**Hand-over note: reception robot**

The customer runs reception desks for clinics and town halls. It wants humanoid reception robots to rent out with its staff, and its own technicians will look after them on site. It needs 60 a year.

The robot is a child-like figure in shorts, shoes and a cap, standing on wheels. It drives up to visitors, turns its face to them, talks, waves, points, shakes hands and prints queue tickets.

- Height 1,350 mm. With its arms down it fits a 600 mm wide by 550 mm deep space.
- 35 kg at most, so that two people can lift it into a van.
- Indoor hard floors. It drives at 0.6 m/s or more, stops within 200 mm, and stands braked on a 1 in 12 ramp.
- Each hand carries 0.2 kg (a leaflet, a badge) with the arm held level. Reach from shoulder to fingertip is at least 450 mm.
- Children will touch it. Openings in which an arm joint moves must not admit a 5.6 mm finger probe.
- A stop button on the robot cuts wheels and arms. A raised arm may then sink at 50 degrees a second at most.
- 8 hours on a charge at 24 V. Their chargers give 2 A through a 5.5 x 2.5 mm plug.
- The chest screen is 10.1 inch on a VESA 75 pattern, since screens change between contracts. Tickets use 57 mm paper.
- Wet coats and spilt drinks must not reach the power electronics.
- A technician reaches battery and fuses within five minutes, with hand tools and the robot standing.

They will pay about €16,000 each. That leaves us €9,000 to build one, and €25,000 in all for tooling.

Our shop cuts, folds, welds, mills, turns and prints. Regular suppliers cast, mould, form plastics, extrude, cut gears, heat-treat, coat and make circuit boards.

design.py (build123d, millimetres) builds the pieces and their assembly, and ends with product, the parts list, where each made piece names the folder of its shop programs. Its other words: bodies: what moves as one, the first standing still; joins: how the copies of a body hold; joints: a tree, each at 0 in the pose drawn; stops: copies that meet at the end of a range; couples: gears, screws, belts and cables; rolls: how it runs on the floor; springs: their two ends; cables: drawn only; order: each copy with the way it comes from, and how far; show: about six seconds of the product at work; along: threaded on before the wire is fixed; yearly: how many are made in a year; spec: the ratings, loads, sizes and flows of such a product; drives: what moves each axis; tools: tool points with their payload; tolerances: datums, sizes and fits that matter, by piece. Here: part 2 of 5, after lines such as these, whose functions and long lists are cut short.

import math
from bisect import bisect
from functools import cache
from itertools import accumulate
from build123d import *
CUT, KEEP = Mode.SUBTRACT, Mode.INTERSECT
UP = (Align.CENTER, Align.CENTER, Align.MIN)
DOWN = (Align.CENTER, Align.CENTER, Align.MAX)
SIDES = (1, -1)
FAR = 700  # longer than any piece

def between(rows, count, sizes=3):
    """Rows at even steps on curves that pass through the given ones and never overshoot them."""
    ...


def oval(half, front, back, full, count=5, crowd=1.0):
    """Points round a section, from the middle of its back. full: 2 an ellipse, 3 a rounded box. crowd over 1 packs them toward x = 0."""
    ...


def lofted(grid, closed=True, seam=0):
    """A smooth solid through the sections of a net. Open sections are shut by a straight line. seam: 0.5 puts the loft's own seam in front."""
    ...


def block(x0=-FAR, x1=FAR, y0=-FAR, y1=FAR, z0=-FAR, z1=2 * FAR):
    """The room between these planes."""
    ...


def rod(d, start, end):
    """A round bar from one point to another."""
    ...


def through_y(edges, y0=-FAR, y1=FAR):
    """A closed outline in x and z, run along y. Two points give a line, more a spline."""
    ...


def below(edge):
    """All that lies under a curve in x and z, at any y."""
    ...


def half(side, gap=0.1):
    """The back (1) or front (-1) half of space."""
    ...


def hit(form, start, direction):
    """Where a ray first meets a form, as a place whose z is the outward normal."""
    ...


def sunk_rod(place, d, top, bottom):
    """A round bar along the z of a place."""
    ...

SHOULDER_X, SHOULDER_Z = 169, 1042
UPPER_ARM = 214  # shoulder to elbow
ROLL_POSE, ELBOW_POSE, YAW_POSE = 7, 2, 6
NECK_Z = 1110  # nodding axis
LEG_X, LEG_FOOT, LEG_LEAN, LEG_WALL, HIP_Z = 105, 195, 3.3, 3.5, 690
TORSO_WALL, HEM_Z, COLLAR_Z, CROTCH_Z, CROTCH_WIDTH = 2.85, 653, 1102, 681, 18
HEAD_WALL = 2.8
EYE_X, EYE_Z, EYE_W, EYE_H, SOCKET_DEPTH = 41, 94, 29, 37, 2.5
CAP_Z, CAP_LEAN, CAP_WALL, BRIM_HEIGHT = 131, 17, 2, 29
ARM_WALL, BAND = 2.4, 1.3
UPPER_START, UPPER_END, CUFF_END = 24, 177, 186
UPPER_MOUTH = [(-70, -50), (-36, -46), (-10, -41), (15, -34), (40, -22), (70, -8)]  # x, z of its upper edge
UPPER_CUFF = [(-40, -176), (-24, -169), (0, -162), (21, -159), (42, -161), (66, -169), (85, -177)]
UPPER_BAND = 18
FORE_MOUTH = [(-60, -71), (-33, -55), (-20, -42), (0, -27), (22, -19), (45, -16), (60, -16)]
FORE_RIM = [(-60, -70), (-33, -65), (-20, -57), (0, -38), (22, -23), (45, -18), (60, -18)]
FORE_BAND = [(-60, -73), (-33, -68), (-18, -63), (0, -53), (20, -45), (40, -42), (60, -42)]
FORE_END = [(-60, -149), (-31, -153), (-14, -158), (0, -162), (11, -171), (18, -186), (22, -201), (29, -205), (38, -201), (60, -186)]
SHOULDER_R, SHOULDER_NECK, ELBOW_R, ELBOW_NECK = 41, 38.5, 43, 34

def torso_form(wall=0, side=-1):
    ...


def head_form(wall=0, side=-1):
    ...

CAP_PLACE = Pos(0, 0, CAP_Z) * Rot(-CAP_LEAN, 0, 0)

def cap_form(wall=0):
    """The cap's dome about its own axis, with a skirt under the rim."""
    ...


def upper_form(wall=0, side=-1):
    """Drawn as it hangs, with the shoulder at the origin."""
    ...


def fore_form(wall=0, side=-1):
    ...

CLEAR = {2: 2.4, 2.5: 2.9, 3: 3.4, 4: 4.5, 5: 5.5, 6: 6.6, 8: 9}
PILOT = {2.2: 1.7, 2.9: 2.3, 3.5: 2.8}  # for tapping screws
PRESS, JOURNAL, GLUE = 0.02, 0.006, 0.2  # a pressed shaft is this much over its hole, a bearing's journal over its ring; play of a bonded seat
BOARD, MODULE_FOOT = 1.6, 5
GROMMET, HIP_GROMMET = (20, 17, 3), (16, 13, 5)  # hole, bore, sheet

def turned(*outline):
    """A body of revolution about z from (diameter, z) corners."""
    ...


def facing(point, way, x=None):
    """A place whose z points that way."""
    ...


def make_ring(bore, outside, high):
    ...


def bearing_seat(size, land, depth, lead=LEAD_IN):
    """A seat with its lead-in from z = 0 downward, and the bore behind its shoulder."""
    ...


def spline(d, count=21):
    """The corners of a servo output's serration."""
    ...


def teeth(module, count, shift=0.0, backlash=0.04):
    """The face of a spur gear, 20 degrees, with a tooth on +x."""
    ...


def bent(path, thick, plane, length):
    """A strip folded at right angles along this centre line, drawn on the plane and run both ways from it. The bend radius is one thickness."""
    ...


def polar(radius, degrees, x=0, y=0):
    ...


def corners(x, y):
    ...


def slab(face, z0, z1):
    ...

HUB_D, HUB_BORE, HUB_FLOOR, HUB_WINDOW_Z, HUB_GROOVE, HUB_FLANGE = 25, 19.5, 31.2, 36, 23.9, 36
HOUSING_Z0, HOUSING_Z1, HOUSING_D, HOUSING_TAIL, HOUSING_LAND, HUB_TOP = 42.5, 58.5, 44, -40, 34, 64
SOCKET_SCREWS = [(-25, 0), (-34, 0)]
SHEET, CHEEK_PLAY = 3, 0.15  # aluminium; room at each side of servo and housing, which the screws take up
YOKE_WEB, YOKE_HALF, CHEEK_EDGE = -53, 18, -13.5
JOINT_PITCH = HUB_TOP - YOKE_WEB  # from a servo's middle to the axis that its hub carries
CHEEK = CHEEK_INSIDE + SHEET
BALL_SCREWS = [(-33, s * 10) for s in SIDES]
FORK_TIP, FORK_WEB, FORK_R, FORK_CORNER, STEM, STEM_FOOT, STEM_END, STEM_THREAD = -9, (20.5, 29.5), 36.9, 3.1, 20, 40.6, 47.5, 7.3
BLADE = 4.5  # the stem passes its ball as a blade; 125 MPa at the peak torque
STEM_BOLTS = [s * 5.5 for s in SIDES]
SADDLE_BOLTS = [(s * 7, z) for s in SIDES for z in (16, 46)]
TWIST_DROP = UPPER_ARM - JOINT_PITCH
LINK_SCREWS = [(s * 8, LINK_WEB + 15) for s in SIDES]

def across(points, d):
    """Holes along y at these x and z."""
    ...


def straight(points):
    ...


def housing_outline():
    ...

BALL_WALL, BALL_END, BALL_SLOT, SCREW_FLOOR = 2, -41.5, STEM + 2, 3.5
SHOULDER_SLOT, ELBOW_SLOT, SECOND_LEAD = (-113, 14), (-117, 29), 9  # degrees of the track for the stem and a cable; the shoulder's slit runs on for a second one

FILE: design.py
# The stem's foot runs over a shallow track with ramped ends. Only its blade and the cables pass the wall, one behind the other, by a slit too narrow for a child's finger (5.6).
SLIT, SLIT_FLARE, TRACK_R, LINING_R, TRACK_RAMP, LINING_PAST = BLADE + 1, (2.3, 1.55), STEM_FOOT - 0.8, 35.3, 25, 8
UPPER_PLACE = Rot(0, -ROLL_POSE, 0)  # the arm's own axes in the hanging covers
TWIST_PLACE = facing((0, 0, -TWIST_DROP), (0, 0, -1), (0, -1, 0))
RIB_Z = 50


def ball(radius, neck):
    """A ball with a neck toward -x."""
    start = Vector(-math.sqrt(radius ** 2 - neck ** 2), neck)
    corners = [start, (BALL_END, neck), (BALL_END, 0), (radius, 0)]
    outline = [Edge.make_three_point_arc((radius, 0), (0, radius), start), *(Edge.make_line(a, b) for a, b in zip(corners, corners[1:]))]
    return Solid.revolve(Face(Wire(outline)), 360, Axis.X)


def cheek_bosses(points):
    """Bosses that stand on both cheeks of a yoke or link, and the sunk holes of their screws."""
    spots = [facing((x, s * CHEEK, z), (0, s, 0)) for x, z in points for s in SIDES]
    return [sunk_rod(p, 9, 0, 35) for p in spots], [p * turned((0, 0), (CLEAR[2.5], 0), (CLEAR[2.5], SCREW_FLOOR), (5.4, SCREW_FLOOR), (5.4, 40), (0, 40)) for p in spots]


def sweep_round(outline, start, end):
    """A section of (radius, z) corners, swept about z from one angle to another."""
    return Solid.revolve(Face(Wire.make_polygon([(r, 0, z) for r, z in outline])), end - start, Axis.Z).rotate(Axis.Z, start)


def make_ball_half(radius, neck, slot, side, run_on=0):
    bosses, holes = cheek_bosses([p for p in BALL_SCREWS if p[1] * side > 0])
    solid = lambda wall: ball(radius - wall, neck - wall).rotate(Axis.X, -90 * side)
    start, end = slot
    deep, flare = SLIT_FLARE
    lip = [(LINING_R - 1, SLIT / 2), (TRACK_R - deep, SLIT / 2), (TRACK_R, SLIT / 2 + flare), (TRACK_R + 10, SLIT / 2 + flare)]
    with BuildSketch() as track:
        feet = [polar(TRACK_R, angle) for angle in slot]
        ramps = [polar(20, angle + s * (90 - TRACK_RAMP), *foot) for angle, s, foot in zip(slot, (-1, 1), feet)]
        Polygon((0, 0), feet[0], ramps[0], *[polar(90, start + (end - start) * k / 3) for k in range(4)], ramps[1], feet[1], align=None)
        Circle(TRACK_R, mode=CUT)
    with BuildPart() as cover:
        add(solid(0))
        wide = BALL_SLOT / 2 + BALL_WALL
        add(solid(BALL_WALL) - sweep_round([(LINING_R, -wide), (60, -wide), (60, wide), (LINING_R, wide)], start - run_on - LINING_PAST, end + LINING_PAST), mode=CUT)
        add([boss & rod(2 * neck - 1, (0, 0, 0), (BALL_END, 0, 0)) for boss in bosses])
        add(holes, mode=CUT)
        extrude(track.sketch, amount=BALL_SLOT / 2, both=True, mode=CUT)
        add(sweep_round(lip + [(r, -z) for r, z in lip[::-1]], start - run_on + 0.5, end - 0.5), mode=CUT)
        add(block(z1=0.1) if side > 0 else block(z0=-0.1), mode=CUT)
    return cover.part


def make_shoulder_ball(side):
    return make_ball_half(SHOULDER_R, SHOULDER_NECK, SHOULDER_SLOT, side, SECOND_LEAD)


def make_elbow_ball(side):
    return make_ball_half(ELBOW_R, ELBOW_NECK, ELBOW_SLOT, side)


def make_upper_arm_cover(side):
    inner = UPPER_PLACE * TWIST_PLACE
    bosses, holes = cheek_bosses([p for p in LINK_SCREWS if p[0] * side < 0])
    rib = slab(offset_face(housing_outline(), 30), RIB_Z - 1, RIB_Z + 1) - [rod(HOUSING_D + 0.4, (0, 0, 0), (0, 0, 70)), block(-60, 0, -21.5, 21.5), block(8, 60, -12, 12)]
    with BuildPart() as cover:
        add(upper_form(0, side) & half(side))
        add(upper_form(ARM_WALL, side), mode=CUT)
        add([(inner * extra) & upper_form(ARM_WALL / 2, side) & half(side) for extra in (*bosses, rib)])
        add(below(UPPER_MOUTH), mode=KEEP)
        add([block(z0=-UPPER_START), block(z1=-UPPER_END), *(inner * hole for hole in holes)], mode=CUT)
    return cover.part


def offset_face(face, by):
    return Face(face.outer_wire().offset_2d(by))


def make_shoulder_band(side):
    with BuildPart() as band:
        add(upper_form(-BAND, side) & half(side) & below(UPPER_MOUTH))
        add([upper_form(-0.05, side), below([(x, z - UPPER_BAND) for x, z in UPPER_MOUTH])], mode=CUT)
    return band.part


def make_cuff(side):
    elbow = UPPER_PLACE * facing((0, 0, -UPPER_ARM), (0, -1, 0), (0, 0, -1)) * ball(ELBOW_R + 0.7, ELBOW_NECK + 0.7).rotate(Axis.X, 90 * side)
    with BuildPart() as cuff:
        add(upper_form(-BAND, side) & half(side) & below(UPPER_CUFF))
        add([upper_form(-0.05, side) & block(z0=-UPPER_END - 0.1), block(z1=-CUFF_END)], mode=CUT)
        add(elbow, mode=CUT)
    return cuff.part


# ---------------------------------------------------------------- forearm and wrist, drawn from the elbow, x outward
FORE_PEG, FORE_SCREW = (-20, -67, 10), (22, -157, 25)  # x, z and the y of the frame's lug: each cover snaps in above, and comes off with its band after one screw
FORE_PEG_D, FORE_PEG_HOLE, FORE_PEG_GRIP, FORE_LUG = 6.2, 6.5, 5, 5.7
CLAMP_PLATE, CLAMP_Y, LIMITER = (28, 13, 1.5), -2.8, (4.3, 6, 5)  # the elbow's screws clamp steel on steel sleeves, and the nylon lies between plate and stem
STUD_Z, STUD_X, STUD_BOSS = (-78, -141), -33, 9
TRIM_Z, TRIM_LONG, TRIM_WIDE, TRIM_T = -164, 34, 19, 2.4
SERVO_WALL_Y, SERVO_WALL_T, FRAME_TOP, FRAME_X, FRAME_BEVEL = 10, 6, 5, (-22, 28), 14
FINGER_SERVOS = [(13 - 2.5 * k, -63 - 13.2 * k) for k in range(5)]  # x, z of each output: staggered, so that the wires pass the spools below
MICRO_BODY, MICRO_EARS, MICRO_HOLES, MICRO_W, MICRO_UNDER, CHAIN_Y = (-16.7, 6.1), (-21.45, 10.85), (-19.2, 8.6), 12.2, 15.9, 1
SPOOL_Z, SPOOL_D, SPOOL_FLANGE, SPOOL_SEAT, SPOOL_H, SPLINE = 11.3, 10, 12.6, 3.2, 4.4, 4.8
WRIST_PINION, WRIST_GEAR, WRIST_GEAR_W = (1, 14, 0.2), (1, 21, -0.2), 6
WRIST_ANGLE = 14.5 * 360 / WRIST_GEAR[1]  # the pinion stands opposite a tooth gap
PINION_X, PINION_Y = ((WRIST_PINION[1] + WRIST_GEAR[1]) / 2 * f(math.radians(WRIST_ANGLE)) for f in (math.cos, math.sin))
WRIST_SERVO_Z, WRIST_GEAR_Z, WRIST_Z, WRIST_NOSE, WRIST_END = -138, -141, -149, -161, -175
WRIST_SERVO_X, WRIST_SERVO_HOLES, CRADLE_WALL, CRADLE_TOP = (-9.5, 24.5), [(x, z) for x in (-5, 20) for z in (3, 9)], 3.5, -122.6
# Each tendon, of braided UHMWPE, runs straight from its spool into a guide, and from there through the wrist to its knuckle in a sheath of close-wound
# stainless wire with a PTFE lining. The coil takes the pull, 43 N at stall; its ground ends stand on the floors of seats in guide and palm, where they are free to swivel.
# A finger's stroke is 290 degrees of its servo's 360: at each start the servo winds until its current rises, and so takes up to 6 of slack.
TENDON, SHEATH, TENDON_Y, GUIDE_UNDER, WRIST_FLARE = 0.6, 2, SERVO_WALL_Y + SPOOL_Z + SPOOL_H / 2, -127, 1.5
SHEATH_SEAT, SEAT_FLOOR, TENDON_HOLE = (SHEATH + 0.3, 3), 1.5, 1.2
GUIDE_TOP, GUIDE_Y = GUIDE_UNDER + SHEATH_SEAT[1] + SEAT_FLOOR, [TENDON_Y - 3 * (k % 2) for k in range(len(FINGER_SERVOS))]  # the seats stand in two rows
HAND_BRANCH = (22.5, -3, -55)  # where the loom divides
TENDON_X = [x + (SPOOL_D + TENDON) / 2 for x, _ in FINGER_SERVOS]
WRIST_FLANGE, WRIST_BODY, WRIST_LAND, WRIST_SHAFT, WRIST_BORE, WRIST_SPLINE, PALM_SCREW_Z = 50, 27, 19, 12, 8, 5, -169
WRIST_JOURNAL = WRIST_SHAFT + 0.01  # m5
WRIST_SHAFT_OUTSIDE = [(d, z - WRIST_GEAR_Z) for d, z in ((WRIST_SHAFT - 1, WRIST_END), (WRIST_JOURNAL, WRIST_END + 0.5), (WRIST_JOURNAL, WRIST_Z), (14.5, WRIST_Z), (14.5, WRIST_GEAR_Z - WRIST_GEAR_W))]
WRIST_SCREWS = [(21 * math.cos(a), 21 * math.sin(a)) for a in map(math.radians, (-15, 90, 180))]


def make_forearm_cover(side):
    peg, screw = (facing((x, side * y, z), (0, side, 0), (1, 0, 0)) for x, z, y in (FORE_PEG, FORE_SCREW))
    with BuildPart() as cover:
        add(fore_form(0, side) & half(side))
        add(fore_form(ARM_WALL, side), mode=CUT)
        add([sunk_rod(p, d, 0, 30) & fore_form(ARM_WALL / 2, side) for p, d in ((peg, 10), (screw, 7.5))])
        add(below(FORE_RIM), mode=KEEP)
        with Locations(peg):  # a split peg, whose barb is ramped both ways
            add(turned((0, 0), (FORE_PEG_D, 0), (FORE_PEG_D, 0.1 - FORE_PEG_GRIP), (FORE_PEG_HOLE + 0.7, -0.5 - FORE_PEG_GRIP), (FORE_PEG_D - 0.6, -3.5 - FORE_PEG_GRIP), (0, -3.5 - FORE_PEG_GRIP)))
            Box(12, 1.4, 18, mode=CUT)
        add([below(FORE_END), screw * turned((0, 0), (2.4, 0), (2.4, 1.5), (4.5, 1.5), (4.5, 40), (0, 40)), *(rod(STUD_BOSS + 0.3, (-20, 0, z), (-45, 0, z)) for z in STUD_Z)], mode=CUT)
    return cover.part


def make_forearm_band(side):
    with BuildPart() as band:
        add(fore_form(-BAND, side) & half(side) & below(FORE_MOUTH))
        add([fore_form(-0.05, side), below(FORE_BAND)], mode=CUT)
    return band.part


def make_wrist_trim():
    with BuildPart() as trim:
        with BuildSketch(Plane.YZ.offset(20)):
            with Locations((0, TRIM_Z)):
                Ellipse(TRIM_WIDE, TRIM_LONG)
        extrude(amount=30)
        add(fore_form(-TRIM_T), mode=KEEP)
        add(fore_form(-0.05), mode=CUT)
    return trim.part


def micro_place(k):
    """Finger servo k: its output along +y, its case toward -x."""
    return facing((FINGER_SERVOS[k][0], SERVO_WALL_Y, FINGER_SERVOS[k][1]), (0, 1, 0), (1, 0, 0))


def sheath_seat():
    """The seat of a sheath's end from z = 0 upward, and the tendon's hole through its floor."""
    wide, deep = SHEATH_SEAT
    return turned((0, 0), (wide, 0), (wide, deep), (TENDON_HOLE, deep), (TENDON_HOLE, deep + SEAT_FLOOR + 1), (0, deep + SEAT_FLOOR + 1))


def make_forearm_frame():
    x0, x1 = FRAME_X
    post_y = PINION_Y + 10
    with BuildPart() as frame:
        with BuildSketch(Plane.XY.offset(WRIST_Z)):
            with Locations((3, 0)):
                Ellipse(29.5, 32)
            Circle(12.5, mode=CUT)
            with Locations((PINION_X, PINION_Y - 10)):
                SlotCenterToCenter(20, 18, rotation=90, mode=CUT)
        extrude(amount=7)
        add([block(x0 - 3, x1 + 3, -10, SERVO_WALL_Y, -STEM_END - FRAME_TOP, -STEM_END), block(x0, x1, SERVO_WALL_Y - SERVO_WALL_T, SERVO_WALL_Y, GUIDE_UNDER, -STEM_END),
             block(x0 - 3, x0, -6.3, SERVO_WALL_Y, WRIST_Z, -STEM_END), block(x1, x1 + 3, -6.3, SERVO_WALL_Y, WRIST_Z, -STEM_END)])
        # The wrist servo sits in a cradle: its wall is tied to the servo wall above, and by a floor and two cheeks to the wrist's ring.
        ring, (near, far) = WRIST_Z + 7, (PINION_X + x + s * 0.15 for x, s in zip(WRIST_SERVO_X, (-1, 1)))
        add([block(x0, x1, post_y, post_y + CRADLE_WALL, WRIST_SERVO_Z - 2.5, CRADLE_TOP), block(x0, x1, post_y, SERVO_WALL_Y, CRADLE_TOP - 3, CRADLE_TOP),
             block(near - 4, far + 4, PINION_Y - 5, post_y, WRIST_SERVO_Z - 2.5, WRIST_SERVO_Z) - block(PINION_X - 3.5, PINION_X + 3.5, y1=PINION_Y + 3.5),
             *(block(a, a + 4, PINION_Y - 5, post_y, ring - 1, CRADLE_TOP) for a in (near - 4, far))])
        # The tendons' guide stands on two posts.
        left, right = TENDON_X[-1] - 3.5, TENDON_X[0] + 3
        add([block(left - 4, right + 3, SERVO_WALL_Y, TENDON_Y + 2.5, GUIDE_UNDER, GUIDE_TOP), block(left - 4, left, TENDON_Y - 4, TENDON_Y + 2.5, ring, GUIDE_UNDER), block(right, right + 3, 17, TENDON_Y + 1.5, ring, GUIDE_UNDER)])
        add([Pos(x, y, GUIDE_UNDER) * sheath_seat() for x, y in zip(TENDON_X, GUIDE_Y)], mode=CUT)
        (xa, za, ya), (xb, zb, yb) = FORE_PEG, FORE_SCREW
        add([block(xa - FORE_LUG, xa + FORE_LUG, -ya, ya, za - FORE_LUG, -STEM_END), *(block(xb - 3, xb + 3, min(s * 17, s * yb), max(s * 17, s * yb), zb - 4, WRIST_Z + 7) for s in SIDES),
             *(rod(STUD_BOSS, (STUD_X, 0, z), (x0, 0, z)) for z in STUD_Z)])
        add(rod(WRIST_FLANGE + 0.3, (0, 0, WRIST_Z), (0, 0, WRIST_Z - 20)), mode=CUT)  # pilot of the wrist housing
        corner = xa - FORE_LUG  # bevelled, to keep it away from the cuff
        add(through_y(straight([(corner, -STEM_END), (corner + FRAME_BEVEL, -STEM_END), (corner, -STEM_END - FRAME_BEVEL)]), -20, 20), mode=CUT)
        for k in range(len(FINGER_SERVOS)):
            add(micro_place(k) * block(MICRO_BODY[0] - 0.25, MICRO_BODY[1] + 0.25, -6.7, 6.7, -SERVO_WALL_T - 1, 1), mode=CUT)
            add([micro_place(k) * rod(PILOT[2.2], (x, 0, 1), (x, 0, -SERVO_WALL_T - 1)) for x in MICRO_HOLES], mode=CUT)
        add([*(rod(PILOT[2.2], (xb, s * yb, zb), (xb, s * (yb - 7), zb)) for s in SIDES), rod(FORE_PEG_HOLE, (xa, -ya, za), (xa, ya, za)),
             rod(FORE_PEG_HOLE + 1.4, (xa, FORE_PEG_GRIP - ya, za), (xa, ya - FORE_PEG_GRIP, za))], mode=CUT)
        add([rod(5, (STUD_X, 0, z), (x0 + 1, 0, z)) for z in STUD_Z] + [rod(PILOT[2.9], (x, y, WRIST_Z), (x, y, WRIST_Z + 7)) for x, y in WRIST_SCREWS], mode=CUT)
        add([rod(CLEAR[2], (PINION_X + x, post_y, WRIST_SERVO_Z + z), (PINION_X + x, post_y + CRADLE_WALL, WRIST_SERVO_Z + z)) for x, z in WRIST_SERVO_HOLES], mode=CUT)
        with Locations(*[facing((x, 0, -STEM_END - FRAME_TOP), (0, 0, -1)) for x in STEM_BOLTS]):
            Hole(LIMITER[1] / 2 + 0.1, FRAME_TOP)
        add([rod(7, (21, -3, -STEM_END), (21, -3, -STEM_END - FRAME_TOP)), block(18.5, 23.5, -11, -3, -STEM_END - FRAME_TOP, -STEM_END)], mode=CUT)  # the loom is laid in from the side
    return frame.part


def make_clamp_plate():
    with BuildPart() as plate:
        with BuildSketch():
            with Locations((0, CLAMP_Y)):
                RectangleRounded(*CLAMP_PLATE[:2], 2)
            with Locations(*[(x, 0) for x in STEM_BOLTS]):
                Circle(LIMITER[0] / 2, mode=CUT)
        extrude(amount=CLAMP_PLATE[2])
    return plate.part


def make_finger_servo():
    with BuildPart() as case:
        add([block(*MICRO_BODY, -MICRO_W / 2, MICRO_W / 2, -MICRO_UNDER, 6.8), block(*MICRO_EARS, -MICRO_W / 2, MICRO_W / 2, 0, 2.5), rod(11.6, (0, 0, 0), (0, 0, 10.8))])
        add([rod(SPLINE + 0.2, (0, 0, 8.8), (0, 0, 11)), *(rod(2.3, (x, 0, 0), (x, 0, 3)) for x in MICRO_HOLES)], mode=CUT)
    return case.part


def make_finger_servo_output():
    """Drawn like its spool."""
    with BuildPart() as output:
        with BuildSketch():
            Polygon(*spline(SPLINE), align=None)
        extrude(amount=SPOOL_SEAT)
        add(rod(SPLINE, (0, 0, -2.5), (0, 0, 0)))
        add(rod(2, (0, 0, SPOOL_SEAT), (0, 0, -1.3)), mode=CUT)
    return output.part


def make_spool():
    with BuildPart() as spool:
        add(turned((CLEAR[2], 0), (SPOOL_FLANGE, 0), (SPOOL_FLANGE, 1.2), (SPOOL_D, 1.6), (SPOOL_D, 2.8), (SPOOL_FLANGE, 3.2), (SPOOL_FLANGE, SPOOL_H), (CLEAR[2], SPOOL_H)))
        with BuildSketch():  # the servo's spline finishes these teeth as the screw draws the spool on
            Polygon(*spline(SPLINE + 0.04), align=None)
        extrude(amount=SPOOL_SEAT, mode=CUT)
        add(rod(1, (0, -SPOOL_D / 2 + 0.4, 2.2), (0, -SPOOL_D / 2 + 0.4, 5)), mode=CUT)  # the wire's nipple sits here
    return spool.part


def make_wrist_servo():
    """Its output face lies on z = 0 and looks down."""
    with BuildPart() as case:
        add(block(*WRIST_SERVO_X, -10, 10, 0, 26))
        fillet(case.edges().filter_by(Axis.Z), 2)
        add([rod(6.2, (0, 0, 0), (0, 0, 3)), *(rod(2, (x, 10, z), (x, 5, z)) for x, z in WRIST_SERVO_HOLES)], mode=CUT)
    return case.part


def make_wrist_pinion():
    with BuildPart() as pinion:
        with BuildSketch():
            add(teeth(*WRIST_PINION))
            Polygon(*spline(WRIST_SPLINE + 0.04), align=None, mode=CUT)
        extrude(amount=WRIST_GEAR_W)
    return pinion.part


def make_wrist_servo_output():
    """Drawn like its pinion, from the pinion's lower face."""
    with BuildPart() as output:
        with BuildSketch(Plane.XY.offset(0.03)):
            Polygon(*spline(WRIST_SPLINE), align=None)
        extrude(amount=WRIST_GEAR_W)
        add(rod(6, (0, 0, WRIST_GEAR_W), (0, 0, WRIST_GEAR_W + 6)))
        add(rod(3, (0, 0, 0), (0, 0, 7)), mode=CUT)
    return output.part


def make_wrist_shaft():
    """Drawn from the top of its gear."""
    end = WRIST_END - WRIST_GEAR_Z
    with BuildPart() as shaft:
        extrude(teeth(*WRIST_GEAR), WRIST_GEAR_W, dir=(0, 0, -1))
        add(turned((0, end), *WRIST_SHAFT_OUTSIDE, (0, -WRIST_GEAR_W)))
        add(turned((0, 0), (WRIST_BORE + 2 * WRIST_FLARE, 0), (WRIST_BORE, -WRIST_FLARE), (WRIST_BORE, end), (0, end)), mode=CUT)
        add(rod(2, (-9, 0, PALM_SCREW_Z - WRIST_GEAR_Z), (9, 0, PALM_SCREW_Z - WRIST_GEAR_Z)), mode=CUT)
    return shaft.part


def make_wrist_housing():
    end = WRIST_NOSE - WRIST_Z
    with BuildPart() as housing:
        add(turned((0, 0), (WRIST_FLANGE, 0), (WRIST_FLANGE, -3), (WRIST_BODY, -3), (WRIST_BODY, end), (0, end)))
        with Locations(Location(), facing((0, 0, end), (0, 0, -1))):
            add(bearing_seat("6801", WRIST_LAND, -end), mode=CUT)
        with Locations(*WRIST_SCREWS):
            Hole(3.2 / 2)
    return housing.part


# ---------------------------------------------------------------- hand
# A finger segment hangs from a pin along y at its origin; its back is +x.
PALM_ROWS = [(155.5, 19.5, 19.5, 19.5, 2), (168, 19.5, 19.5, 20.5, 2), (179, 19, 15.5, 23.5, 2.3), (190, 18, 10, 27, 2.8), (198.2, 16.5, 5, 28.5, 3.4)]  # length, back, palm side, half width, fullness
KNUCKLE_X, KNUCKLE_Z, FINGER_PITCH = 6, -205, 13.5
FINGER_R, FINGER_ROOM, FINGER_PAD, TONGUE, CLEVIS, WIRE_WAY = 6.5, 6.8, 9, 8.2, 8.8, 4.7
PHALANX, FINGER_PIN, WIRE_X, LEG_X_SPRING, FINGER_BEND = 22, 2, -4.5, 3.65, 80
# The pins are coiled spring pins, 2.15 when free, which keep their grip as the nylon creeps. Both holes are drilled after printing.
PIN_GRIP, PIN_RUN, MOUTH_R = FINGER_PIN, 2.3, 4  # the hole that grips a pin and the one that runs on it; the radius over which a tendon leaves a segment
# The springs are stiff and little preloaded: the tendon's pull rises as a joint bends, which shares the bend among the joints.
COIL_WIRE, COIL_LONG, LEG_Y, LEG_LONG, SPRING_SLEEVE = 0.7, 4.3, 1.8, 9.5, (PIN_RUN, 5.5, WIRE_WAY - 0.2)
SPRING_ROOM = LEG_LONG + 0.7
SHEATH_FAN = [(4, WRIST_END - 1.5), (17, WRIST_END - 5), (22, WRIST_END - 11)]  # half width, z
RIB_PITCH, RIB_GROOVE = 6, (3, 0.7)  # the pads of the tips are ribbed: a groove's diameter and depth
TIP_LENGTHS = {"Short finger tip": 27, "Finger tip": 35, "Long finger tip": 40}
WIRE_PULL = 2 * FINGER_ROOM - 2 * math.hypot(WIRE_X, FINGER_ROOM) * math.sin(math.atan2(FINGER_ROOM, -WIRE_X) - math.radians(FINGER_BEND / 2))  # to bend one joint fully
ANCHOR, ANCHOR_X = 10, -1.5  # the wire's anchor pin, from the tip
FINGERS = {"index": "Finger tip", "middle": "Long finger tip", "ring": "Finger tip", "little": "Short finger tip", "thumb": "Short finger tip"}


def finger_root(name, side):
    """side: 1 for the left hand, whose thumb is toward -y. The forefinger curls past the thumb."""
    if name == "thumb":
        down, back = Vector(-0.3, -0.5 * side, -0.81).normalized(), Vector(0.5, -0.85 * side, 0)
        return facing((-7, -34 * side, -189), -down, back - down * back.dot(down))
    return Pos(KNUCKLE_X, side * FINGER_PITCH * (list(FINGERS).index(name) - 1.5), KNUCKLE_Z)


def finger_bar(z0, z1):
    with BuildSketch() as section:
        with Locations(((FINGER_R - FINGER_PAD) / 2, 0)):
            RectangleRounded(FINGER_R + FINGER_PAD, 2 * FINGER_R, 3.5)
    return slab(section.sketch.face(), z0, z1)


def tongue():
    """The fixed half of a finger joint, with its stop and the slot for the spring."""
    with BuildPart() as lug:
        add([rod(2 * FINGER_R, (0, -TONGUE / 2, 0), (0, TONGUE / 2, 0)), block(-FINGER_R, FINGER_R, -TONGUE / 2, TONGUE / 2, 0, FINGER_ROOM),
             block(2, FINGER_R, -TONGUE / 2, TONGUE / 2, -FINGER_ROOM, 0)])
        add([block(y0=-WIRE_WAY / 2, y1=WIRE_WAY / 2), rod(PIN_GRIP, (0, -9, 0), (0, 9, 0))], mode=CUT)
    return lug.part


def wire_way(z0, z1):
    return block(WIRE_X - 0.8, LEG_X_SPRING + COIL_WIRE / 2, -WIRE_WAY / 2, WIRE_WAY / 2, z0, z1)


def tendon_mouth(z, inward):
    """Rounds the palm side of a tendon's way where it ends at z."""
    x, deep = WIRE_X - 0.8, MOUTH_R * math.sin(math.radians(FINGER_BEND / 2))
    arc = [(x - MOUTH_R * (1 - math.cos(a)), z + inward * (deep - MOUTH_R * math.sin(a))) for a in map(math.radians, (0, 25, 50))]
    inside = [arc[-1], (x + 1, arc[-1][1]), (x + 1, arc[0][1]), arc[0]]
    return through_y([arc, *straight(inside)[:-1]], -WIRE_WAY / 2, WIRE_WAY / 2)


def finger_segment(outline, end):
    """A body of this side outline under the forked half of a joint."""
    with BuildPart() as segment:
        add([through_y(outline, -9, 9), rod(2 * FINGER_R, (0, -9, 0), (0, 9, 0))])
        add(finger_bar(-50, 10), mode=KEEP)
        add([block(y0=-CLEVIS / 2, y1=CLEVIS / 2, z0=-FINGER_ROOM), wire_way(end, 0), tendon_mouth(-FINGER_ROOM, -1), rod(PIN_RUN, (0, -9, 0), (0, 9, 0))], mode=CUT)
    return segment.part

def make_phalanx():
    low = FINGER_ROOM - PHALANX
    outline = [(-FINGER_R, 0), (-FINGER_R, -FINGER_ROOM), (0.4 - FINGER_PAD, -10), (0.4 - FINGER_PAD, low + 3.2), (-FINGER_R, low), (FINGER_R, low), (FINGER_R, 0)]
    with BuildPart() as phalanx:
        add([finger_segment(straight(outline), low), Pos(0, 0, -PHALANX) * tongue()])
        add(tendon_mouth(low, 1), mode=CUT)
    return phalanx.part


def make_finger_tip(length):
    pad = [(0.2 - FINGER_PAD, -11), (0.4 - FINGER_PAD, 11 - length), (-5.5, 3.5 - length), (0, -length), (5, 2.6 - length), (FINGER_R - 0.3, 9 - length)]
    corners = [pad[-1], (FINGER_R, -FINGER_ROOM), (FINGER_R, 0), (-FINGER_R, 0), (-FINGER_R, -FINGER_ROOM), pad[0]]
    with BuildPart() as tip:
        add(finger_segment([pad[1:], *straight(corners)[:-1], pad[:2]], ANCHOR - length - 3))
        add(rod(PIN_GRIP, (ANCHOR_X, -9, ANCHOR - length), (ANCHOR_X, 9, ANCHOR - length)), mode=CUT)
        wide, deep = RIB_GROOVE
        add(across([(pad[0][0] + deep - wide / 2, z) for z in range(pad[0][1] - RIB_PITCH // 2, pad[1][1] - 1, -RIB_PITCH)], wide), mode=CUT)
    return tip.part


def make_finger_spring():
    with BuildPart() as spring:
        add(Rot(90, 0, 0) * Pos(0, 0, -COIL_LONG / 2) * make_ring(2 * LEG_X_SPRING - COIL_WIRE, 2 * LEG_X_SPRING + COIL_WIRE, COIL_LONG))
        add([rod(COIL_WIRE - 0.02, (LEG_X_SPRING, s * LEG_Y, -s * 0.3), (LEG_X_SPRING + 0.05, s * LEG_Y, s * LEG_LONG)) for s in SIDES])
    return spring.part


def thumb_way(side):
    """Both ends of the channel for the thumb's sheath and tendon."""
    return Vector(0, 0, WRIST_END - 4), (finger_root("thumb", side) * Pos(WIRE_X + 2.5, 0, SPRING_ROOM)).position


def palm_seat(name, side):
    """The mouth of the seat for a finger's sheath; its z points to the knuckle."""
    long = SHEATH_SEAT[1] + SEAT_FLOOR
    if name == "thumb":
        start, stop = thumb_way(side)
        return facing(stop - (stop - start).normalized() * (long + 1), stop - start)
    return finger_root(name, side) * facing((WIRE_X, 0, SPRING_ROOM + long), (0, 0, -1))


def make_palm(side):
    net = [[Vector(x + (o - i) / 2, y, -s) for x, y in oval((o + i) / 2, w, w, n, 6)] for s, o, i, w, n in between(PALM_ROWS, 8)[::-1]]
    roots, thumb = [finger_root(name, side) for name in FINGERS], finger_root("thumb", side)
    seats, (start, stop) = [palm_seat(name, side) for name in FINGERS], thumb_way(side)
    with BuildPart() as palm:
        add(lofted(net))
        add(thumb * through_y(straight([(11, FINGER_ROOM), (-8, FINGER_ROOM), (-24, 12), (-24, -30), (11, -30)]), -7.2, 7.2), mode=CUT)  # room for the thumb
        add(thumb * (finger_bar(FINGER_ROOM, 27) & block(x0=-FINGER_R - 0.5)))
        add([root * tongue() for root in roots])
        add(turned((0, -150), (29, -150), (29, WRIST_NOSE - 1), (14.5, WRIST_NOSE - 1), (14.5, WRIST_NOSE), (WRIST_SHAFT + 0.2, WRIST_NOSE), (WRIST_SHAFT + 0.2, WRIST_END - 0.5),
                   (WRIST_BORE, WRIST_END - 0.5), (WRIST_BORE, WRIST_END - 7), (0, WRIST_END - 7)), mode=CUT)
        add(rod(14.5, (0, 0, WRIST_NOSE), (0, 0, WRIST_NOSE - 1)) - rod(WRIST_SHAFT + 0.2, (0, 0, 0), (0, 0, -FAR)))
        with BuildSketch(Plane.YZ.offset(KNUCKLE_X + WIRE_X - SHEATH / 2)):  # the sheaths fan out in here
            edge = [*SHEATH_FAN, (SHEATH_FAN[-1][0], seats[0].position.Z)]
            Polygon(*[(-y, z) for y, z in edge], *edge[::-1], align=None)
        extrude(amount=1.5 * SHEATH, both=True, mode=CUT)
        add([root * cut for root in roots for cut in (wire_way(0, SPRING_ROOM), tendon_mouth(FINGER_ROOM, 1))], mode=CUT)
        add([*(seat * sheath_seat() for seat in seats), rod(SHEATH + 0.6, start, seats[-1].position), rod(TENDON_HOLE, seats[-1].position, stop + (stop - start).normalized())], mode=CUT)
        with Locations(*[facing((s * 30, 0, PALM_SCREW_Z), (s, 0, 0)) for s in SIDES]):
            CounterBoreHole(CLEAR[2] / 2, 2.3, 20, 25)
    return palm.part


def make_tray_stud():
    with BuildPart() as stud:  # DIN 464, M4 x 6
        add(turned((0, -6), (3.2, -6), (4, -5.5), (4, 0), (8, 0), (8, 6), (15.4, 6), (16, 6.3), (16, 9.2), (15.4, 9.5), (0, 9.5)))
    return stud.part


def make_insert():
    with BuildPart() as insert:
        add(turned((4, 0), (5, 0), (5, -6), (4, -6)))
    return insert.part


# ---------------------------------------------------------------- head, drawn from the nodding axis
NECK_END, CAP_RIM, CROWN_SEAT, CROWN_T, CROWN_BORE, BRIM_T = -22, 21, 24, 3, 152, 1.7
HEAD_PLATE, HEAD_LOOM, HEAD_SCREWS, CROWN_SCREWS = (118, 104), 28, corners(52, 45), corners(78, 28)
LAMP_Y, LAMP_SCREWS = -64, [(-19, 100), (19, 100), (0, 66)]
MOUTH_Y, MOUTH_Z, MOUTH_HALF = -78, 44.5, 19
EYE_SEAT, EYE_DOME, EYE_CURVE, PUPIL_D, PUPIL_UP = -3, 2.4, 70, 13, 2
EAR_Y, EAR_Z, EAR_R, EAR_WIDE, EAR_T = 32, 96, 35, 11, 4
MIC_H, MIC_CIRCLE, MIC_HOLE, MIC_SCREWS = 91, 60, 3, [(0, s * 29) for s in SIDES]
MICS = [(MIC_CIRCLE / 2 * math.cos(a), MIC_CIRCLE / 2 * math.sin(a)) for a in map(math.radians, range(0, 360, 60))]
CAMERA_Y, CAMERA_Z, CAMERA_HOLE, CAMERA_SCREWS = -40, 208, 22, [(-14, -14), (14, 14)]
CAMERA_PLACE = facing((0, CAMERA_Y, CAMERA_Z), (0, -1, 0), (1, 0, 0))


@cache
def eye_place(side):
    return hit(head_form(0, -1), (side * EYE_X, -200, EYE_Z), (0, 1, 0))


@cache
def cap_screw_places():
    return [hit(cap_form(), (s * 120, 144, 37), (-s * 120, -144, 0)) for s in SIDES]


def eye_oval(grow, z0, z1):
    return slab(Face(Wire([Edge.make_ellipse(EYE_W / 2 + grow, EYE_H / 2 + grow)])), z0, z1)


def mouth_prism(grow=0.0):
    ends = [(s * (MOUTH_HALF + grow), MOUTH_Z + 7.5 + grow) for s in SIDES]
    tips = [(x, z - 1.2 - 2 * grow) for x, z in ends]
    return through_y([[ends[0], (0, MOUTH_Z + 4 + grow), ends[1]], [ends[1], tips[1]], [tips[1], (0, MOUTH_Z - 5 - grow), tips[0]], [tips[0], ends[0]]], -120, MOUTH_Y)


def make_head_shell(side):
    """The face (-1) or the skull (1)."""
    feet, lugs = ([p for p in points if p[1] * side > 0] for points in (HEAD_SCREWS, CROWN_SCREWS))
    bosses = [rod(9, (x, y, STEM_END), (x, y, 15)) for x, y in feet] + [CAP_PLACE * block(min(x - 5, x * 1.4), max(x + 5, x * 1.4), y - 5, y + 5, CROWN_SEAT - 11, 40) for x, y in lugs]
    holes = [rod(PILOT[2.9], (x, y, STEM_END), (x, y, STEM_END - 9)) for x, y in feet] + [CAP_PLACE * rod(PILOT[2.9], (x, y, 41), (x, y, 0)) for x, y in lugs]
    if side < 0:
        bosses += [block(-MOUTH_HALF - 3, MOUTH_HALF + 3, -120, MOUTH_Y + 3, MOUTH_Z - 8, MOUTH_Z + 11), *(eye_place(s) * eye_oval(2.5, EYE_SEAT - 3, 3) for s in SIDES),
                   *(rod(7, (x, LAMP_Y - BOARD, z), (x, -120, z)) for x, z in LAMP_SCREWS)]
        holes += [mouth_prism(GLUE), rod(5, (0, MOUTH_Y + 4, MOUTH_Z), (0, MOUTH_Y - 1, MOUTH_Z)), *(rod(PILOT[2.9], (x, LAMP_Y, z), (x, LAMP_Y - 12, z)) for x, z in LAMP_SCREWS),
                  *(eye_place(s) * (eye_oval(GLUE, EYE_SEAT, 8) + eye_oval(-3, -9, 0)) for s in SIDES)]
    with BuildPart() as shell:
        add(head_form(0, side) & half(side))
        add(head_form(HEAD_WALL, side), mode=CUT)
        add([boss & head_form(HEAD_WALL / 2, side) for boss in bosses])
        add([block(z1=NECK_END), CAP_PLACE * block(z0=CROWN_SEAT)], mode=CUT)
        add(holes, mode=CUT)
    return shell.part


def eye_dome():
    return Solid.make_sphere(EYE_CURVE).rotate(Axis.X, 90).rotate(Axis.Y, 90).translate((0, 0, EYE_DOME - EYE_CURVE))


def make_eye_lens():
    with BuildPart() as lens:
        add(eye_oval(0, EYE_SEAT, 5))
        add(eye_dome(), mode=KEEP)
        add(rod(PUPIL_D + 0.2, (0, PUPIL_UP, 0), (0, PUPIL_UP, 5)), mode=CUT)
    return lens.part


def make_pupil():
    """A black stop that hides the lamp behind the lens."""
    with BuildPart() as pupil:
        Cylinder(PUPIL_D / 2, EYE_DOME, align=UP)
        chamfer(pupil.edges().sort_by(Axis.Z)[-1], 0.3)
    return pupil.part


def make_mouth_lens():
    with BuildPart() as lens:
        add(mouth_prism())
        add(Pos(0, -0.6, 0) * head_form(0, -1), mode=KEEP)
    return lens.part


def make_ear(side):
    with BuildPart() as ear:
        with BuildSketch(Plane.YZ.offset(side * 40)):
            with Locations((EAR_Y, EAR_Z)):
                SlotArc(Edge.make_circle(EAR_R - EAR_WIDE / 2, start_angle=-100, end_angle=100), EAR_WIDE)
        extrude(amount=side * 70)
        add(Pos(side * EAR_T, 0, 0) * head_form(0, 1), mode=KEEP)
        add(Pos(side * 0.08, 0, 0) * head_form(0, 1), mode=CUT)
    return ear.part


def make_head_plate():
    with BuildPart() as plate:
        with BuildSketch():
            RectangleRounded(*HEAD_PLATE, 7)
            with Locations(*HEAD_SCREWS):
                Circle(3.2 / 2, mode=CUT)
            with Locations(*[(0, y) for y in STEM_BOLTS]):
                Circle(CLEAR[4] / 2, mode=CUT)
            with GridLocations(66, 0, 2, 1):
                RectangleRounded(30, 64, 8, mode=CUT)
            with GridLocations(0, 2 * HEAD_LOOM, 1, 2):
                Circle(GROMMET[0] / 2, mode=CUT)
        extrude(amount=SHEET)
    return plate.part


def make_face_board():
    """Its x and y are the head's x and z."""
    with BuildPart() as board:
        with BuildSketch():
            with Locations((0, EYE_Z)):
                Rectangle(104, 24)
            with Locations((0, (EYE_Z + MOUTH_Z) / 2 - 2.5)):
                Rectangle(28, EYE_Z - MOUTH_Z + 5)
            with Locations(*LAMP_SCREWS):
                Circle(1.6, mode=CUT)
        extrude(amount=BOARD)
        fillet(board.edges().filter_by(Axis.Z).filter_by(lambda e: min(math.dist(tuple(e.center())[:2], p) for p in LAMP_SCREWS) > 2), 2)
    return board.part


def make_crown_frame():
    """Drawn about the cap's axis. It ties face and skull together and carries camera, microphones and cap."""
    top, to_cap = CROWN_SEAT + CROWN_T, CAP_PLACE.inverse()
    with BuildPart() as frame:
        add(turned((CROWN_BORE, CROWN_SEAT), (202.4, CROWN_SEAT), (200.8, top), (CROWN_BORE, top)))
        add(Pos(0, 0, MIC_H - 8) * make_ring(50, 68, 8))
        add([rod(7, (x * 82, y * 82, CROWN_SEAT), (x * 29.5, y * 29.5, MIC_H - 4)) for x, y in corners(0.77, 0.64)])
        add([to_cap * CAMERA_PLACE * block(-17, 17, -24, 17, -6, 0), *(to_cap * rod(6, (s * 13, CAMERA_Y + 2, CAMERA_Z - 21), (s * 13, -72, 180)) for s in SIDES)])
        for place in cap_screw_places():
            foot = (place * Pos(0, 0, -10)).position
            add([sunk_rod(place, 8, -CAP_WALL - 0.15, -15), rod(7, foot, (foot.X, foot.Y, CROWN_SEAT))])
            add(sunk_rod(place, PILOT[2.9], 0, -12), mode=CUT)
        add([block(z1=CROWN_SEAT), to_cap * CAMERA_PLACE * block(-9, 9, -9, 9, -7, 1)], mode=CUT)
        add([*(rod(3.2, (x, y, 0), (x, y, top)) for x, y in CROWN_SCREWS), *(rod(PILOT[2.2], (x, y, MIC_H), (x, y, MIC_H - 8)) for x, y in MIC_SCREWS),
             *(to_cap * CAMERA_PLACE * rod(PILOT[2.2], (x, y, 0), (x, y, -6)) for x, y in CAMERA_SCREWS)], mode=CUT)
    return frame.part


def camera_bore(d):
    return CAP_PLACE.inverse() * rod(d, (0, -130, CAMERA_Z), (0, CAMERA_Y, CAMERA_Z))


def make_cap():
    with BuildPart() as cap:
        add(cap_form() & block(z0=CAP_RIM))
        add(cap_form(CAP_WALL), mode=CUT)
        add([camera_bore(CAMERA_HOLE), *(rod(MIC_HOLE, (x, y, MIC_H), (x, y, 120)) for x, y in MICS), *(sunk_rod(p, 3.2, 3, -5) for p in cap_screw_places())], mode=CUT)
    return cap.part


def make_brim():
    with BuildPart() as brim:
        add(cap_form(-BRIM_T) & block(z0=0, z1=BRIM_HEIGHT))
        add(cap_form(-0.05), mode=CUT)
    return brim.part


def make_camera_bezel():
    with BuildPart() as bezel:
        add(camera_bore(CAMERA_HOLE + 9) & cap_form(-BRIM_T))
        add([cap_form(-0.05), camera_bore(CAMERA_HOLE - 2)], mode=CUT)
    return bezel.part


def make_camera():
    with BuildPart() as camera:
        Box(32, 32, BOARD, align=UP)
        add(turned((0, 0), (17, 0), (17, 9), (12, 9), (12, 13), (14, 13), (14, 18), (10, 18), (0, 18.6)))
        with Locations(*CAMERA_SCREWS):
            Hole(1.2)
    return camera.part


def make_microphone_ring():
    with BuildPart() as ring:
        add(make_ring(40, 70, BOARD))
        with Locations(*MICS):
            Cylinder(3, 5, align=UP)
        with Locations(*MIC_SCREWS):
            Hole(1.2)
    return ring.part


# ---------------------------------------------------------------- torso frame, welded
TUBE, TUBE_WALL, PLATE_T, SHELF_T = 30, 1.5, 5, 3
SPINE_X, SPINE_Y = 42, 15
SHELF_Z = SHOULDER_Z + YOKE_WEB - SHELF_T
SPINE_LENGTH = SHELF_Z - HIP_Z - PLATE_T
YAW_Z = NECK_Z - JOINT_PITCH
CHEST_Y, CHEST_T, CHEST_HALF, CHEST_Z = -84, 4, 48, (898, 1051)
SHELF_PATH = [(CHEST_Y + CHEST_T, SHELF_Z + SHELF_T / 2), (SHELF_T / 2 - YOKE_WEB, SHELF_Z + SHELF_T / 2), (SHELF_T / 2 - YOKE_WEB, YAW_Z + 55)]
SHELF_BOLTS = [(s * (SHOULDER_X - JOINT_PITCH + z), y) for s in SIDES for y, z in SADDLE_BOLTS]
SHELF_LOOMS = [(s * 40, -36) for s in SIDES]
COLUMN_X, COLUMN_BOLT, LEG_SCREWS, HIP_LOOM = 91, 27, [(x, s * y) for x, y in ((52, 42), (108, 47)) for s in SIDES], (60.5, -13)
RIB_BOLT_Z, BACK_BOLT_Z, HEAD_WAY = 768, (812, 972), 9
SCREEN_Z, SCREEN_FRONT, SCREEN_BOX, SCREEN_GLASS, SCREEN_ACTIVE, BEZEL_T, SCREEN_BOSS = 1005.5, -118, (247, 147), (239, 138), (222, 125), 2, 12
VESA = [(x, SCREEN_Z + z) for x, z in corners(37.5, 37.5)]  # VESA 75, M4
MAGNETS, MAGNET_SIZE, MAGNET_Y = [(x, SCREEN_Z + z) for x, z in corners(100, 50)], (10, 3), SCREEN_FRONT + BEZEL_T + 5  # they hold the screen, which a suction cup lifts out
PRINTER_Z, PRINTER_NOSE, PRINTER_SCREWS = 915.5, (75, 27), [(s * 42, z) for s in SIDES for z in (936, 954)]
RACK_HALF, RACK_Z = 108, (785, 980)
HOST, CONVERTER, BUS_BOARD = (130, 80, 22), (46, 74, 26), (50, 90)
HOST_AT, CONVERTER_AT, BUS_AT = (0, 845), (83, 890), (0, 905)


def make_tube(length):
    with BuildPart() as tube:
        with BuildSketch():
            RectangleRounded(TUBE, TUBE, 2 * TUBE_WALL)
            RectangleRounded(TUBE - 2 * TUBE_WALL, TUBE - 2 * TUBE_WALL, TUBE_WALL, mode=CUT)
        extrude(amount=length)
    return tube.part


SPINE_HOLES = [z - HIP_Z - PLATE_T for z in (RIB_BOLT_Z, *BACK_BOLT_Z)]


def make_spine_tube():
    with BuildPart() as tube:
        add(make_tube(SPINE_LENGTH))
        add(across([(0, z) for z in SPINE_HOLES], CLEAR[4]), mode=CUT)
        add(rod(HEAD_WAY, (0, 0, SPINE_HOLES[0]), (0, TUBE, SPINE_HOLES[0])), mode=CUT)  # the rib's screw bears on the front wall
    return tube.part


def make_hip_plate():
    with BuildPart() as plate:
        with BuildSketch():
            Rectangle(100, 80)
            with GridLocations(174, 0, 2, 1):
                RectangleRounded(94, 118, 18)
            for s in SIDES:
                with Locations(*[(s * COLUMN_X, t * COLUMN_BOLT) for t in SIDES]):
                    Circle(CLEAR[5] / 2, mode=CUT)
                with Locations(*[(s * x, y) for x, y in LEG_SCREWS]):
                    Circle(CLEAR[6] / 2, mode=CUT)
                with Locations((s * HIP_LOOM[0], HIP_LOOM[1])):
                    Circle(HIP_GROMMET[0] / 2, mode=CUT)
        extrude(amount=PLATE_T)
    return plate.part


def make_shelf():
    with BuildPart() as shelf:
        add(bent(SHELF_PATH, SHELF_T, Plane.YZ, 300))
        with BuildSketch(Plane.XY.offset(SHELF_Z)):
            side = [(CHEST_HALF, CHEST_Y + CHEST_T), (108, -24), (108, 24), (60, 40), (60, 60)]
            Polygon(*side, *[(-x, y) for x, y in side[::-1]], align=None)
            with Locations(*SHELF_BOLTS):
                Circle(CLEAR[3] / 2, mode=CUT)
            with Locations(*SHELF_LOOMS):
                Circle(GROMMET[0] / 2, mode=CUT)
        extrude(amount=80, mode=KEEP)
        add([block(-21, 21, -19, 60, SHELF_Z, YAW_Z + 8), *(rod(CLEAR[3], (x, 40, YAW_Z + z), (x, 60, YAW_Z + z)) for x, z in SADDLE_BOLTS)], mode=CUT)
    return shelf.part


def make_chest_plate():
    """Its x and y are the robot's x and z."""
    with BuildPart() as plate:
        with BuildSketch():
            with Locations((0, sum(CHEST_Z) / 2 - 2)):
                RectangleRounded(2 * CHEST_HALF, CHEST_Z[1] - CHEST_Z[0] + 4, 5)
            with Locations((0, PRINTER_Z)):
                Rectangle(PRINTER_NOSE[0] + 1, PRINTER_NOSE[1] + 1, mode=CUT)
            with Locations((0, SCREEN_Z + 10)):
                Circle(18, mode=CUT)
            with Locations(*VESA):
                Circle(4 / 2, mode=CUT)
            with Locations(*PRINTER_SCREWS):
                Circle(CLEAR[3] / 2, mode=CUT)
        extrude(amount=CHEST_T)
    return plate.part


def feet(size, x, y):
    return [(x + u, y + v) for u, v in corners(size[0] / 2 - 4, size[1] / 2 - 4)]


RACK_THREADS = feet(HOST, *HOST_AT) + feet(BUS_BOARD, *BUS_AT) + [p for s in SIDES for p in feet(CONVERTER, s * CONVERTER_AT[0], CONVERTER_AT[1])]
BACK_BOLTS = [(s * SPINE_X, z) for s in SIDES for z in BACK_BOLT_Z]


def make_rack_plate():
    with BuildPart() as plate:
        with BuildSketch():
            with Locations((0, sum(RACK_Z) / 2)):
                RectangleRounded(2 * RACK_HALF, RACK_Z[1] - RACK_Z[0], 8)
            with Locations(*RACK_THREADS, *BACK_BOLTS):
                Circle(3 / 2, mode=CUT)
            with Locations(*[(s * 82, z) for s in SIDES for z in (815, 955)]):
                RectangleRounded(30, 30, 8, mode=CUT)
            with Locations((0, RACK_Z[1])):
                RectangleRounded(52, 40, 6, mode=CUT)  # for the neck servo
        extrude(amount=SHEET)
    return plate.part


# ---------------------------------------------------------------- torso covers
BOND = 0.12  # room for adhesive and paint on the formed shells
SOCKET_D, SOCKET_LENGTH, SOCKET_FLOOR, SOCKET_HOLE_X = 88, 20.5, 2.5, 98
BELT_Z, BELT_HALF, BELT_T, BUCKLE_D, BUCKLE_FRONT, BUCKLE_RING, BUCKLE_SEAT, BUCKLE_LEAD = 819, 14, 1.5, 78, -104, (53, 58), -98, 20
SONAR_D, SHORTS_SONAR, PRESENCE_D, PRESENCE_Y, CROTCH_SLOT = 18, (80, 732), 12, -70, 6
FASCIA_Y, FASCIA_Z, PORT_Z, PORT_SIZE, PORT_COVER = -99, (887, 931), 895, (60, 7), (105, 12, 11)
PRINTER_WINDOW = (PRINTER_NOSE[0] + 2, PORT_Z - 5, PRINTER_Z + PRINTER_NOSE[1] / 2 + 1)  # width, from, to
HATCH_Y, HATCH_T, HATCH_WINDOW, HATCH_Z = 93, 2.5, (94, 92), 897
HATCH_SCREWS, BACK_SCREWS = [(x, HATCH_Z + z) for x, z in corners(55, 49)], [(s * 55, z) for s in SIDES for z in (790, 1005)]
STOP_AT, ROCKER_AT, JACK_AT, BUTTONS_AT = (0, 917), (-32, 872), (33, 872), {"start": (-7, 872), "brake release": (13, 872)}
BUTTON_D, BUTTON_TOP, BUTTON_TRAVEL, BUTTON_DEPTH, BUTTON_PANEL = 9, 1.8, 1.5, 23, 2  # its nut is drawn for that panel


@cache
def on_torso(x, z, side):
    return hit(torso_form(0, side), (x, side * 200, z), (0, -side, 0))


@cache
def presence_place():
    return hit(torso_form(0, -1), (0, PRESENCE_Y, 1200), (0, 0, -1))


def panel(wide, high, radius, z, y0, y1, x=0):
    """A rounded rectangle in x and z, run along y."""
    with BuildSketch(Plane.XZ.offset(-y0)) as outline:
        with Locations((x, z)):
            RectangleRounded(wide, high, radius)
    return Solid.extrude(outline.sketch.face(), (0, y1 - y0, 0))


def along_y(d, points, y0, y1):
    return [rod(d, (x, y0, z), (x, y1, z)) for x, z in points]


def make_torso_shell(side):
    """The front (-1) or the back (1), vacuum-formed."""
    holes = [panel(CROTCH_SLOT, 100, CROTCH_SLOT / 2 - 0.001, CROTCH_Z - 50, -120, 120), *(rod(SOCKET_D + 1, (s * SOCKET_HOLE_X, 0, SHOULDER_Z), (s * 200, 0, SHOULDER_Z)) for s in SIDES)]
    if side < 0:
        wide, low, high = PRINTER_WINDOW
        holes += [panel(wide, high - low, 2, (low + high) / 2, -120, 0), *along_y(SCREEN_BOSS + 0.5, VESA, -120, 0), *along_y(20, [(0, SCREEN_Z + 10)], -120, 0),
                  *along_y(8, [(0, BELT_Z + BUCKLE_LEAD)], -120, 0), sunk_rod(presence_place(), PRESENCE_D, 5, -8),
                  *(sunk_rod(on_torso(s * SHORTS_SONAR[0], SHORTS_SONAR[1], -1), SONAR_D, 5, -8) for s in SIDES)]
    else:
        holes += [panel(*HATCH_WINDOW, 6, HATCH_Z, 0, 120), *along_y(3.2, HATCH_SCREWS, 0, 120), *(sunk_rod(on_torso(x, z, 1), 3.2, 3, -6) for x, z in BACK_SCREWS)]
    with BuildPart() as shell:
        add(torso_form(0, side) & half(side) & block(z0=HEM_Z, z1=COLLAR_Z))
        add(torso_form(TORSO_WALL, side), mode=CUT)
        add(holes, mode=CUT)
    return shell.part


def make_belt(side):
    with BuildPart() as belt:
        add(torso_form(-BELT_T - BOND, side) & half(side) & block(z0=BELT_Z - BELT_HALF, z1=BELT_Z + BELT_HALF))
        add(torso_form(-BOND, side), mode=CUT)
    return belt.part


def make_shoulder_socket():
    """A cup on the bearing housing, in which the neck of the shoulder ball turns."""
    top, room = HOUSING_Z1 + SOCKET_LENGTH, 2 * SHOULDER_NECK + 1.6
    with BuildPart() as socket:
        add(turned((HUB_FLANGE + 2, HOUSING_Z1), (SOCKET_D, HOUSING_Z1), (SOCKET_D, top), (room, top), (room, HOUSING_Z1 + SOCKET_FLOOR), (HUB_FLANGE + 2, HOUSING_Z1 + SOCKET_FLOOR)))
        fillet(socket.edges().filter_by(GeomType.CIRCLE).group_by(Axis.Z)[-1].sort_by(SortBy.RADIUS)[-1], 3)
        with Locations(*SOCKET_SCREWS):
            Hole(CLEAR[3] / 2)
    return socket.part


def make_front_rib():
    """Bonded into the front shell; two posts reach back to the spine."""
    lining, posts = torso_form(TORSO_WALL + 0.05, -1), [(s * SPINE_X, RIB_BOLT_Z) for s in SIDES]
    with BuildPart() as rib:
        add(block(y1=-0.5, z0=RIB_BOLT_Z - 7, z1=RIB_BOLT_Z + 7))
        with BuildSketch(Plane.XY.offset(RIB_BOLT_Z - 10)):
            Ellipse(138, 86)
        extrude(amount=20, mode=CUT)
        add(along_y(12, posts, -120, 0))
        add(lining, mode=KEEP)
        add(along_y(5, posts, 0, -9), mode=CUT)
    return rib.part


def make_back_frame():
    """Bolted to the spine; the back shell and the hatch are screwed to it."""
    lining, foot = torso_form(TORSO_WALL + 0.05, 1), SPINE_Y + TUBE / 2
    with BuildPart() as frame:
        add(panel(126, 231, 8, HATCH_Z + 0.5, 60, 120))
        add([Pos(0, -9, 0) * lining, panel(HATCH_WINDOW[0], 130, 6, HATCH_Z - 4, 0, 120), panel(64, 200, 6, HATCH_Z, 0, 120)], mode=CUT)
        add(along_y(13, BACK_BOLTS, foot, 120))
        add(lining, mode=KEEP)
        add(along_y(CLEAR[3], BACK_BOLTS, 0, foot + 6) + along_y(7, BACK_BOLTS, foot + 6, 120) + along_y(PILOT[2.9], HATCH_SCREWS, 60, 120), mode=CUT)
        add([sunk_rod(on_torso(x, z, 1), PILOT[2.9], 0, -15) for x, z in BACK_SCREWS], mode=CUT)
    return frame.part


def make_hatch():
    with BuildPart() as hatch:
        add(panel(124, 114, 8, HATCH_Z, 70, HATCH_Y))
        fillet(hatch.faces().sort_by(Axis.Y)[-1].edges(), 1.5)
        add([torso_form(-BOND, 1), panel(*HATCH_WINDOW, 6, HATCH_Z, 0, HATCH_Y - HATCH_T)], mode=CUT)
        add([*along_y(22.3, [STOP_AT], 0, 120), *along_y(20.2, [ROCKER_AT], 0, 120), *along_y(12.2, [JACK_AT, *BUTTONS_AT.values()], 0, 120), *along_y(3.2, HATCH_SCREWS, 0, 120)], mode=CUT)
        add([panel(16, 3, 1.4, STOP_AT[1] + 7 * k, 0, 120, s * 34) for s in SIDES for k in range(-2, 3)], mode=CUT)  # vents
    return hatch.part


def make_screen_housing():
    (wide, high), (glass_w, glass_h), floor = SCREEN_BOX, SCREEN_GLASS, SCREEN_FRONT + 13
    with BuildPart() as housing:
        add(panel(wide, high, 12, SCREEN_Z, SCREEN_FRONT, floor + 2.5))
        fillet(housing.faces().sort_by(Axis.Y)[-1].edges(), 6)
        fillet(housing.faces().sort_by(Axis.Y)[0].edges(), 1.5)
        add(panel(190, 128, 20, SCREEN_Z, floor, -50) - panel(185, 123, 17.5, SCREEN_Z, floor, -50) - torso_form(-BOND, -1))
        add(along_y(SCREEN_BOSS, VESA, floor, CHEST_Y))
        add([panel(glass_w + 0.4, glass_h + 0.4, 8.2, SCREEN_Z, SCREEN_FRONT, SCREEN_FRONT + BEZEL_T), panel(233, 133, 3, SCREEN_Z, SCREEN_FRONT, floor),
             *along_y(20, [(0, SCREEN_Z + 10)], floor, -50), *along_y(8, VESA, floor, CHEST_Y - 4), *along_y(CLEAR[4], VESA, floor, 0)], mode=CUT)
        add(along_y(MAGNET_SIZE[0] + 4, MAGNETS, MAGNET_Y, floor))
        add(along_y(MAGNET_SIZE[0] + GLUE, MAGNETS, MAGNET_Y, MAGNET_Y + MAGNET_SIZE[1]), mode=CUT)
    return housing.part


def make_screen_bezel():
    with BuildPart() as bezel:
        with BuildSketch():
            RectangleRounded(*SCREEN_GLASS, 8)
            Rectangle(SCREEN_ACTIVE[0] + 0.4, SCREEN_ACTIVE[1] + 0.4, mode=CUT)
        extrude(amount=BEZEL_T)
    return bezel.part


def make_touch_screen():
    with BuildPart() as screen:
        Box(230, 130, 5, align=DOWN)
        Box(*SCREEN_ACTIVE, BEZEL_T, align=UP)
        Box(90, 50, 9, align=DOWN)  # its driver
    return screen.part


def make_printer():
    """Its x and y are the robot's x and z; z = 0 lies behind the chest plate."""
    nose = CHEST_Y + CHEST_T - FASCIA_Y + 1
    with BuildPart() as printer:
        add([block(-46, 46, PRINTER_Z - PRINTER_NOSE[1] / 2, 962, -55, 0), block(-PRINTER_NOSE[0] / 2, PRINTER_NOSE[0] / 2, PRINTER_Z - PRINTER_NOSE[1] / 2, PRINTER_Z + PRINTER_NOSE[1] / 2, 0, nose)])
        add(block(-35, 35, PRINTER_Z - 7, PRINTER_Z - 3.5, 4, nose), mode=CUT)  # paper slot
        add(block(-28, 28, PRINTER_Z - 1.5, PRINTER_Z + 10.5, nose - 1, nose), mode=CUT)
        add([rod(d, (x, PRINTER_Z + 4.5, nose - 1), (x, PRINTER_Z + 4.5, nose + 0.3)) for x, d in ((0, 10), (-11, 4), (11, 4), (-21, 7), (21, 7))])  # keys and lamps
        add([rod(3, (x, z, 0), (x, z, -7)) for x, z in PRINTER_SCREWS], mode=CUT)
    return printer.part


def make_fascia():
    low, high = FASCIA_Z
    with BuildPart() as fascia:
        add(panel(100, high - low, 2, (low + high) / 2, FASCIA_Y, -80))
        add(torso_form(-BOND, -1), mode=CUT)
        add(block(-50, 50, FASCIA_Y - 8, FASCIA_Y, PORT_Z - 4.4, PORT_Z + 4.4) - block(-39, 39))  # lugs for the port cover
        add([block(-PRINTER_NOSE[0] / 2 - 0.4, PRINTER_NOSE[0] / 2 + 0.4, z0=PRINTER_Z - PRINTER_NOSE[1] / 2 - 0.4, z1=PRINTER_Z + PRINTER_NOSE[1] / 2 + 0.4),
             block(-PORT_SIZE[0] / 2 - 0.1, PORT_SIZE[0] / 2 + 0.1, z0=PORT_Z - PORT_SIZE[1] / 2 - 0.1, z1=PORT_Z + PORT_SIZE[1] / 2 + 0.1),
             *(rod(PILOT[2.2], (s * 44, FASCIA_Y - 4, PORT_Z - 5), (s * 44, FASCIA_Y - 4, PORT_Z + 3)) for s in SIDES)], mode=CUT)
    return fascia.part


def make_port_cover():
    wide, high, deep = PORT_COVER
    with BuildPart() as cover:
        add(panel(wide, high, 1.5, PORT_Z, FASCIA_Y - deep, FASCIA_Y))
        add([block(-50.3, 50.3, FASCIA_Y - 8.5, FASCIA_Y, PORT_Z - 4.4, PORT_Z + 4.6), *(rod(2.4, (s * 44, FASCIA_Y - 4, PORT_Z - 7), (s * 44, FASCIA_Y - 4, PORT_Z)) for s in SIDES)], mode=CUT)
    return cover.part
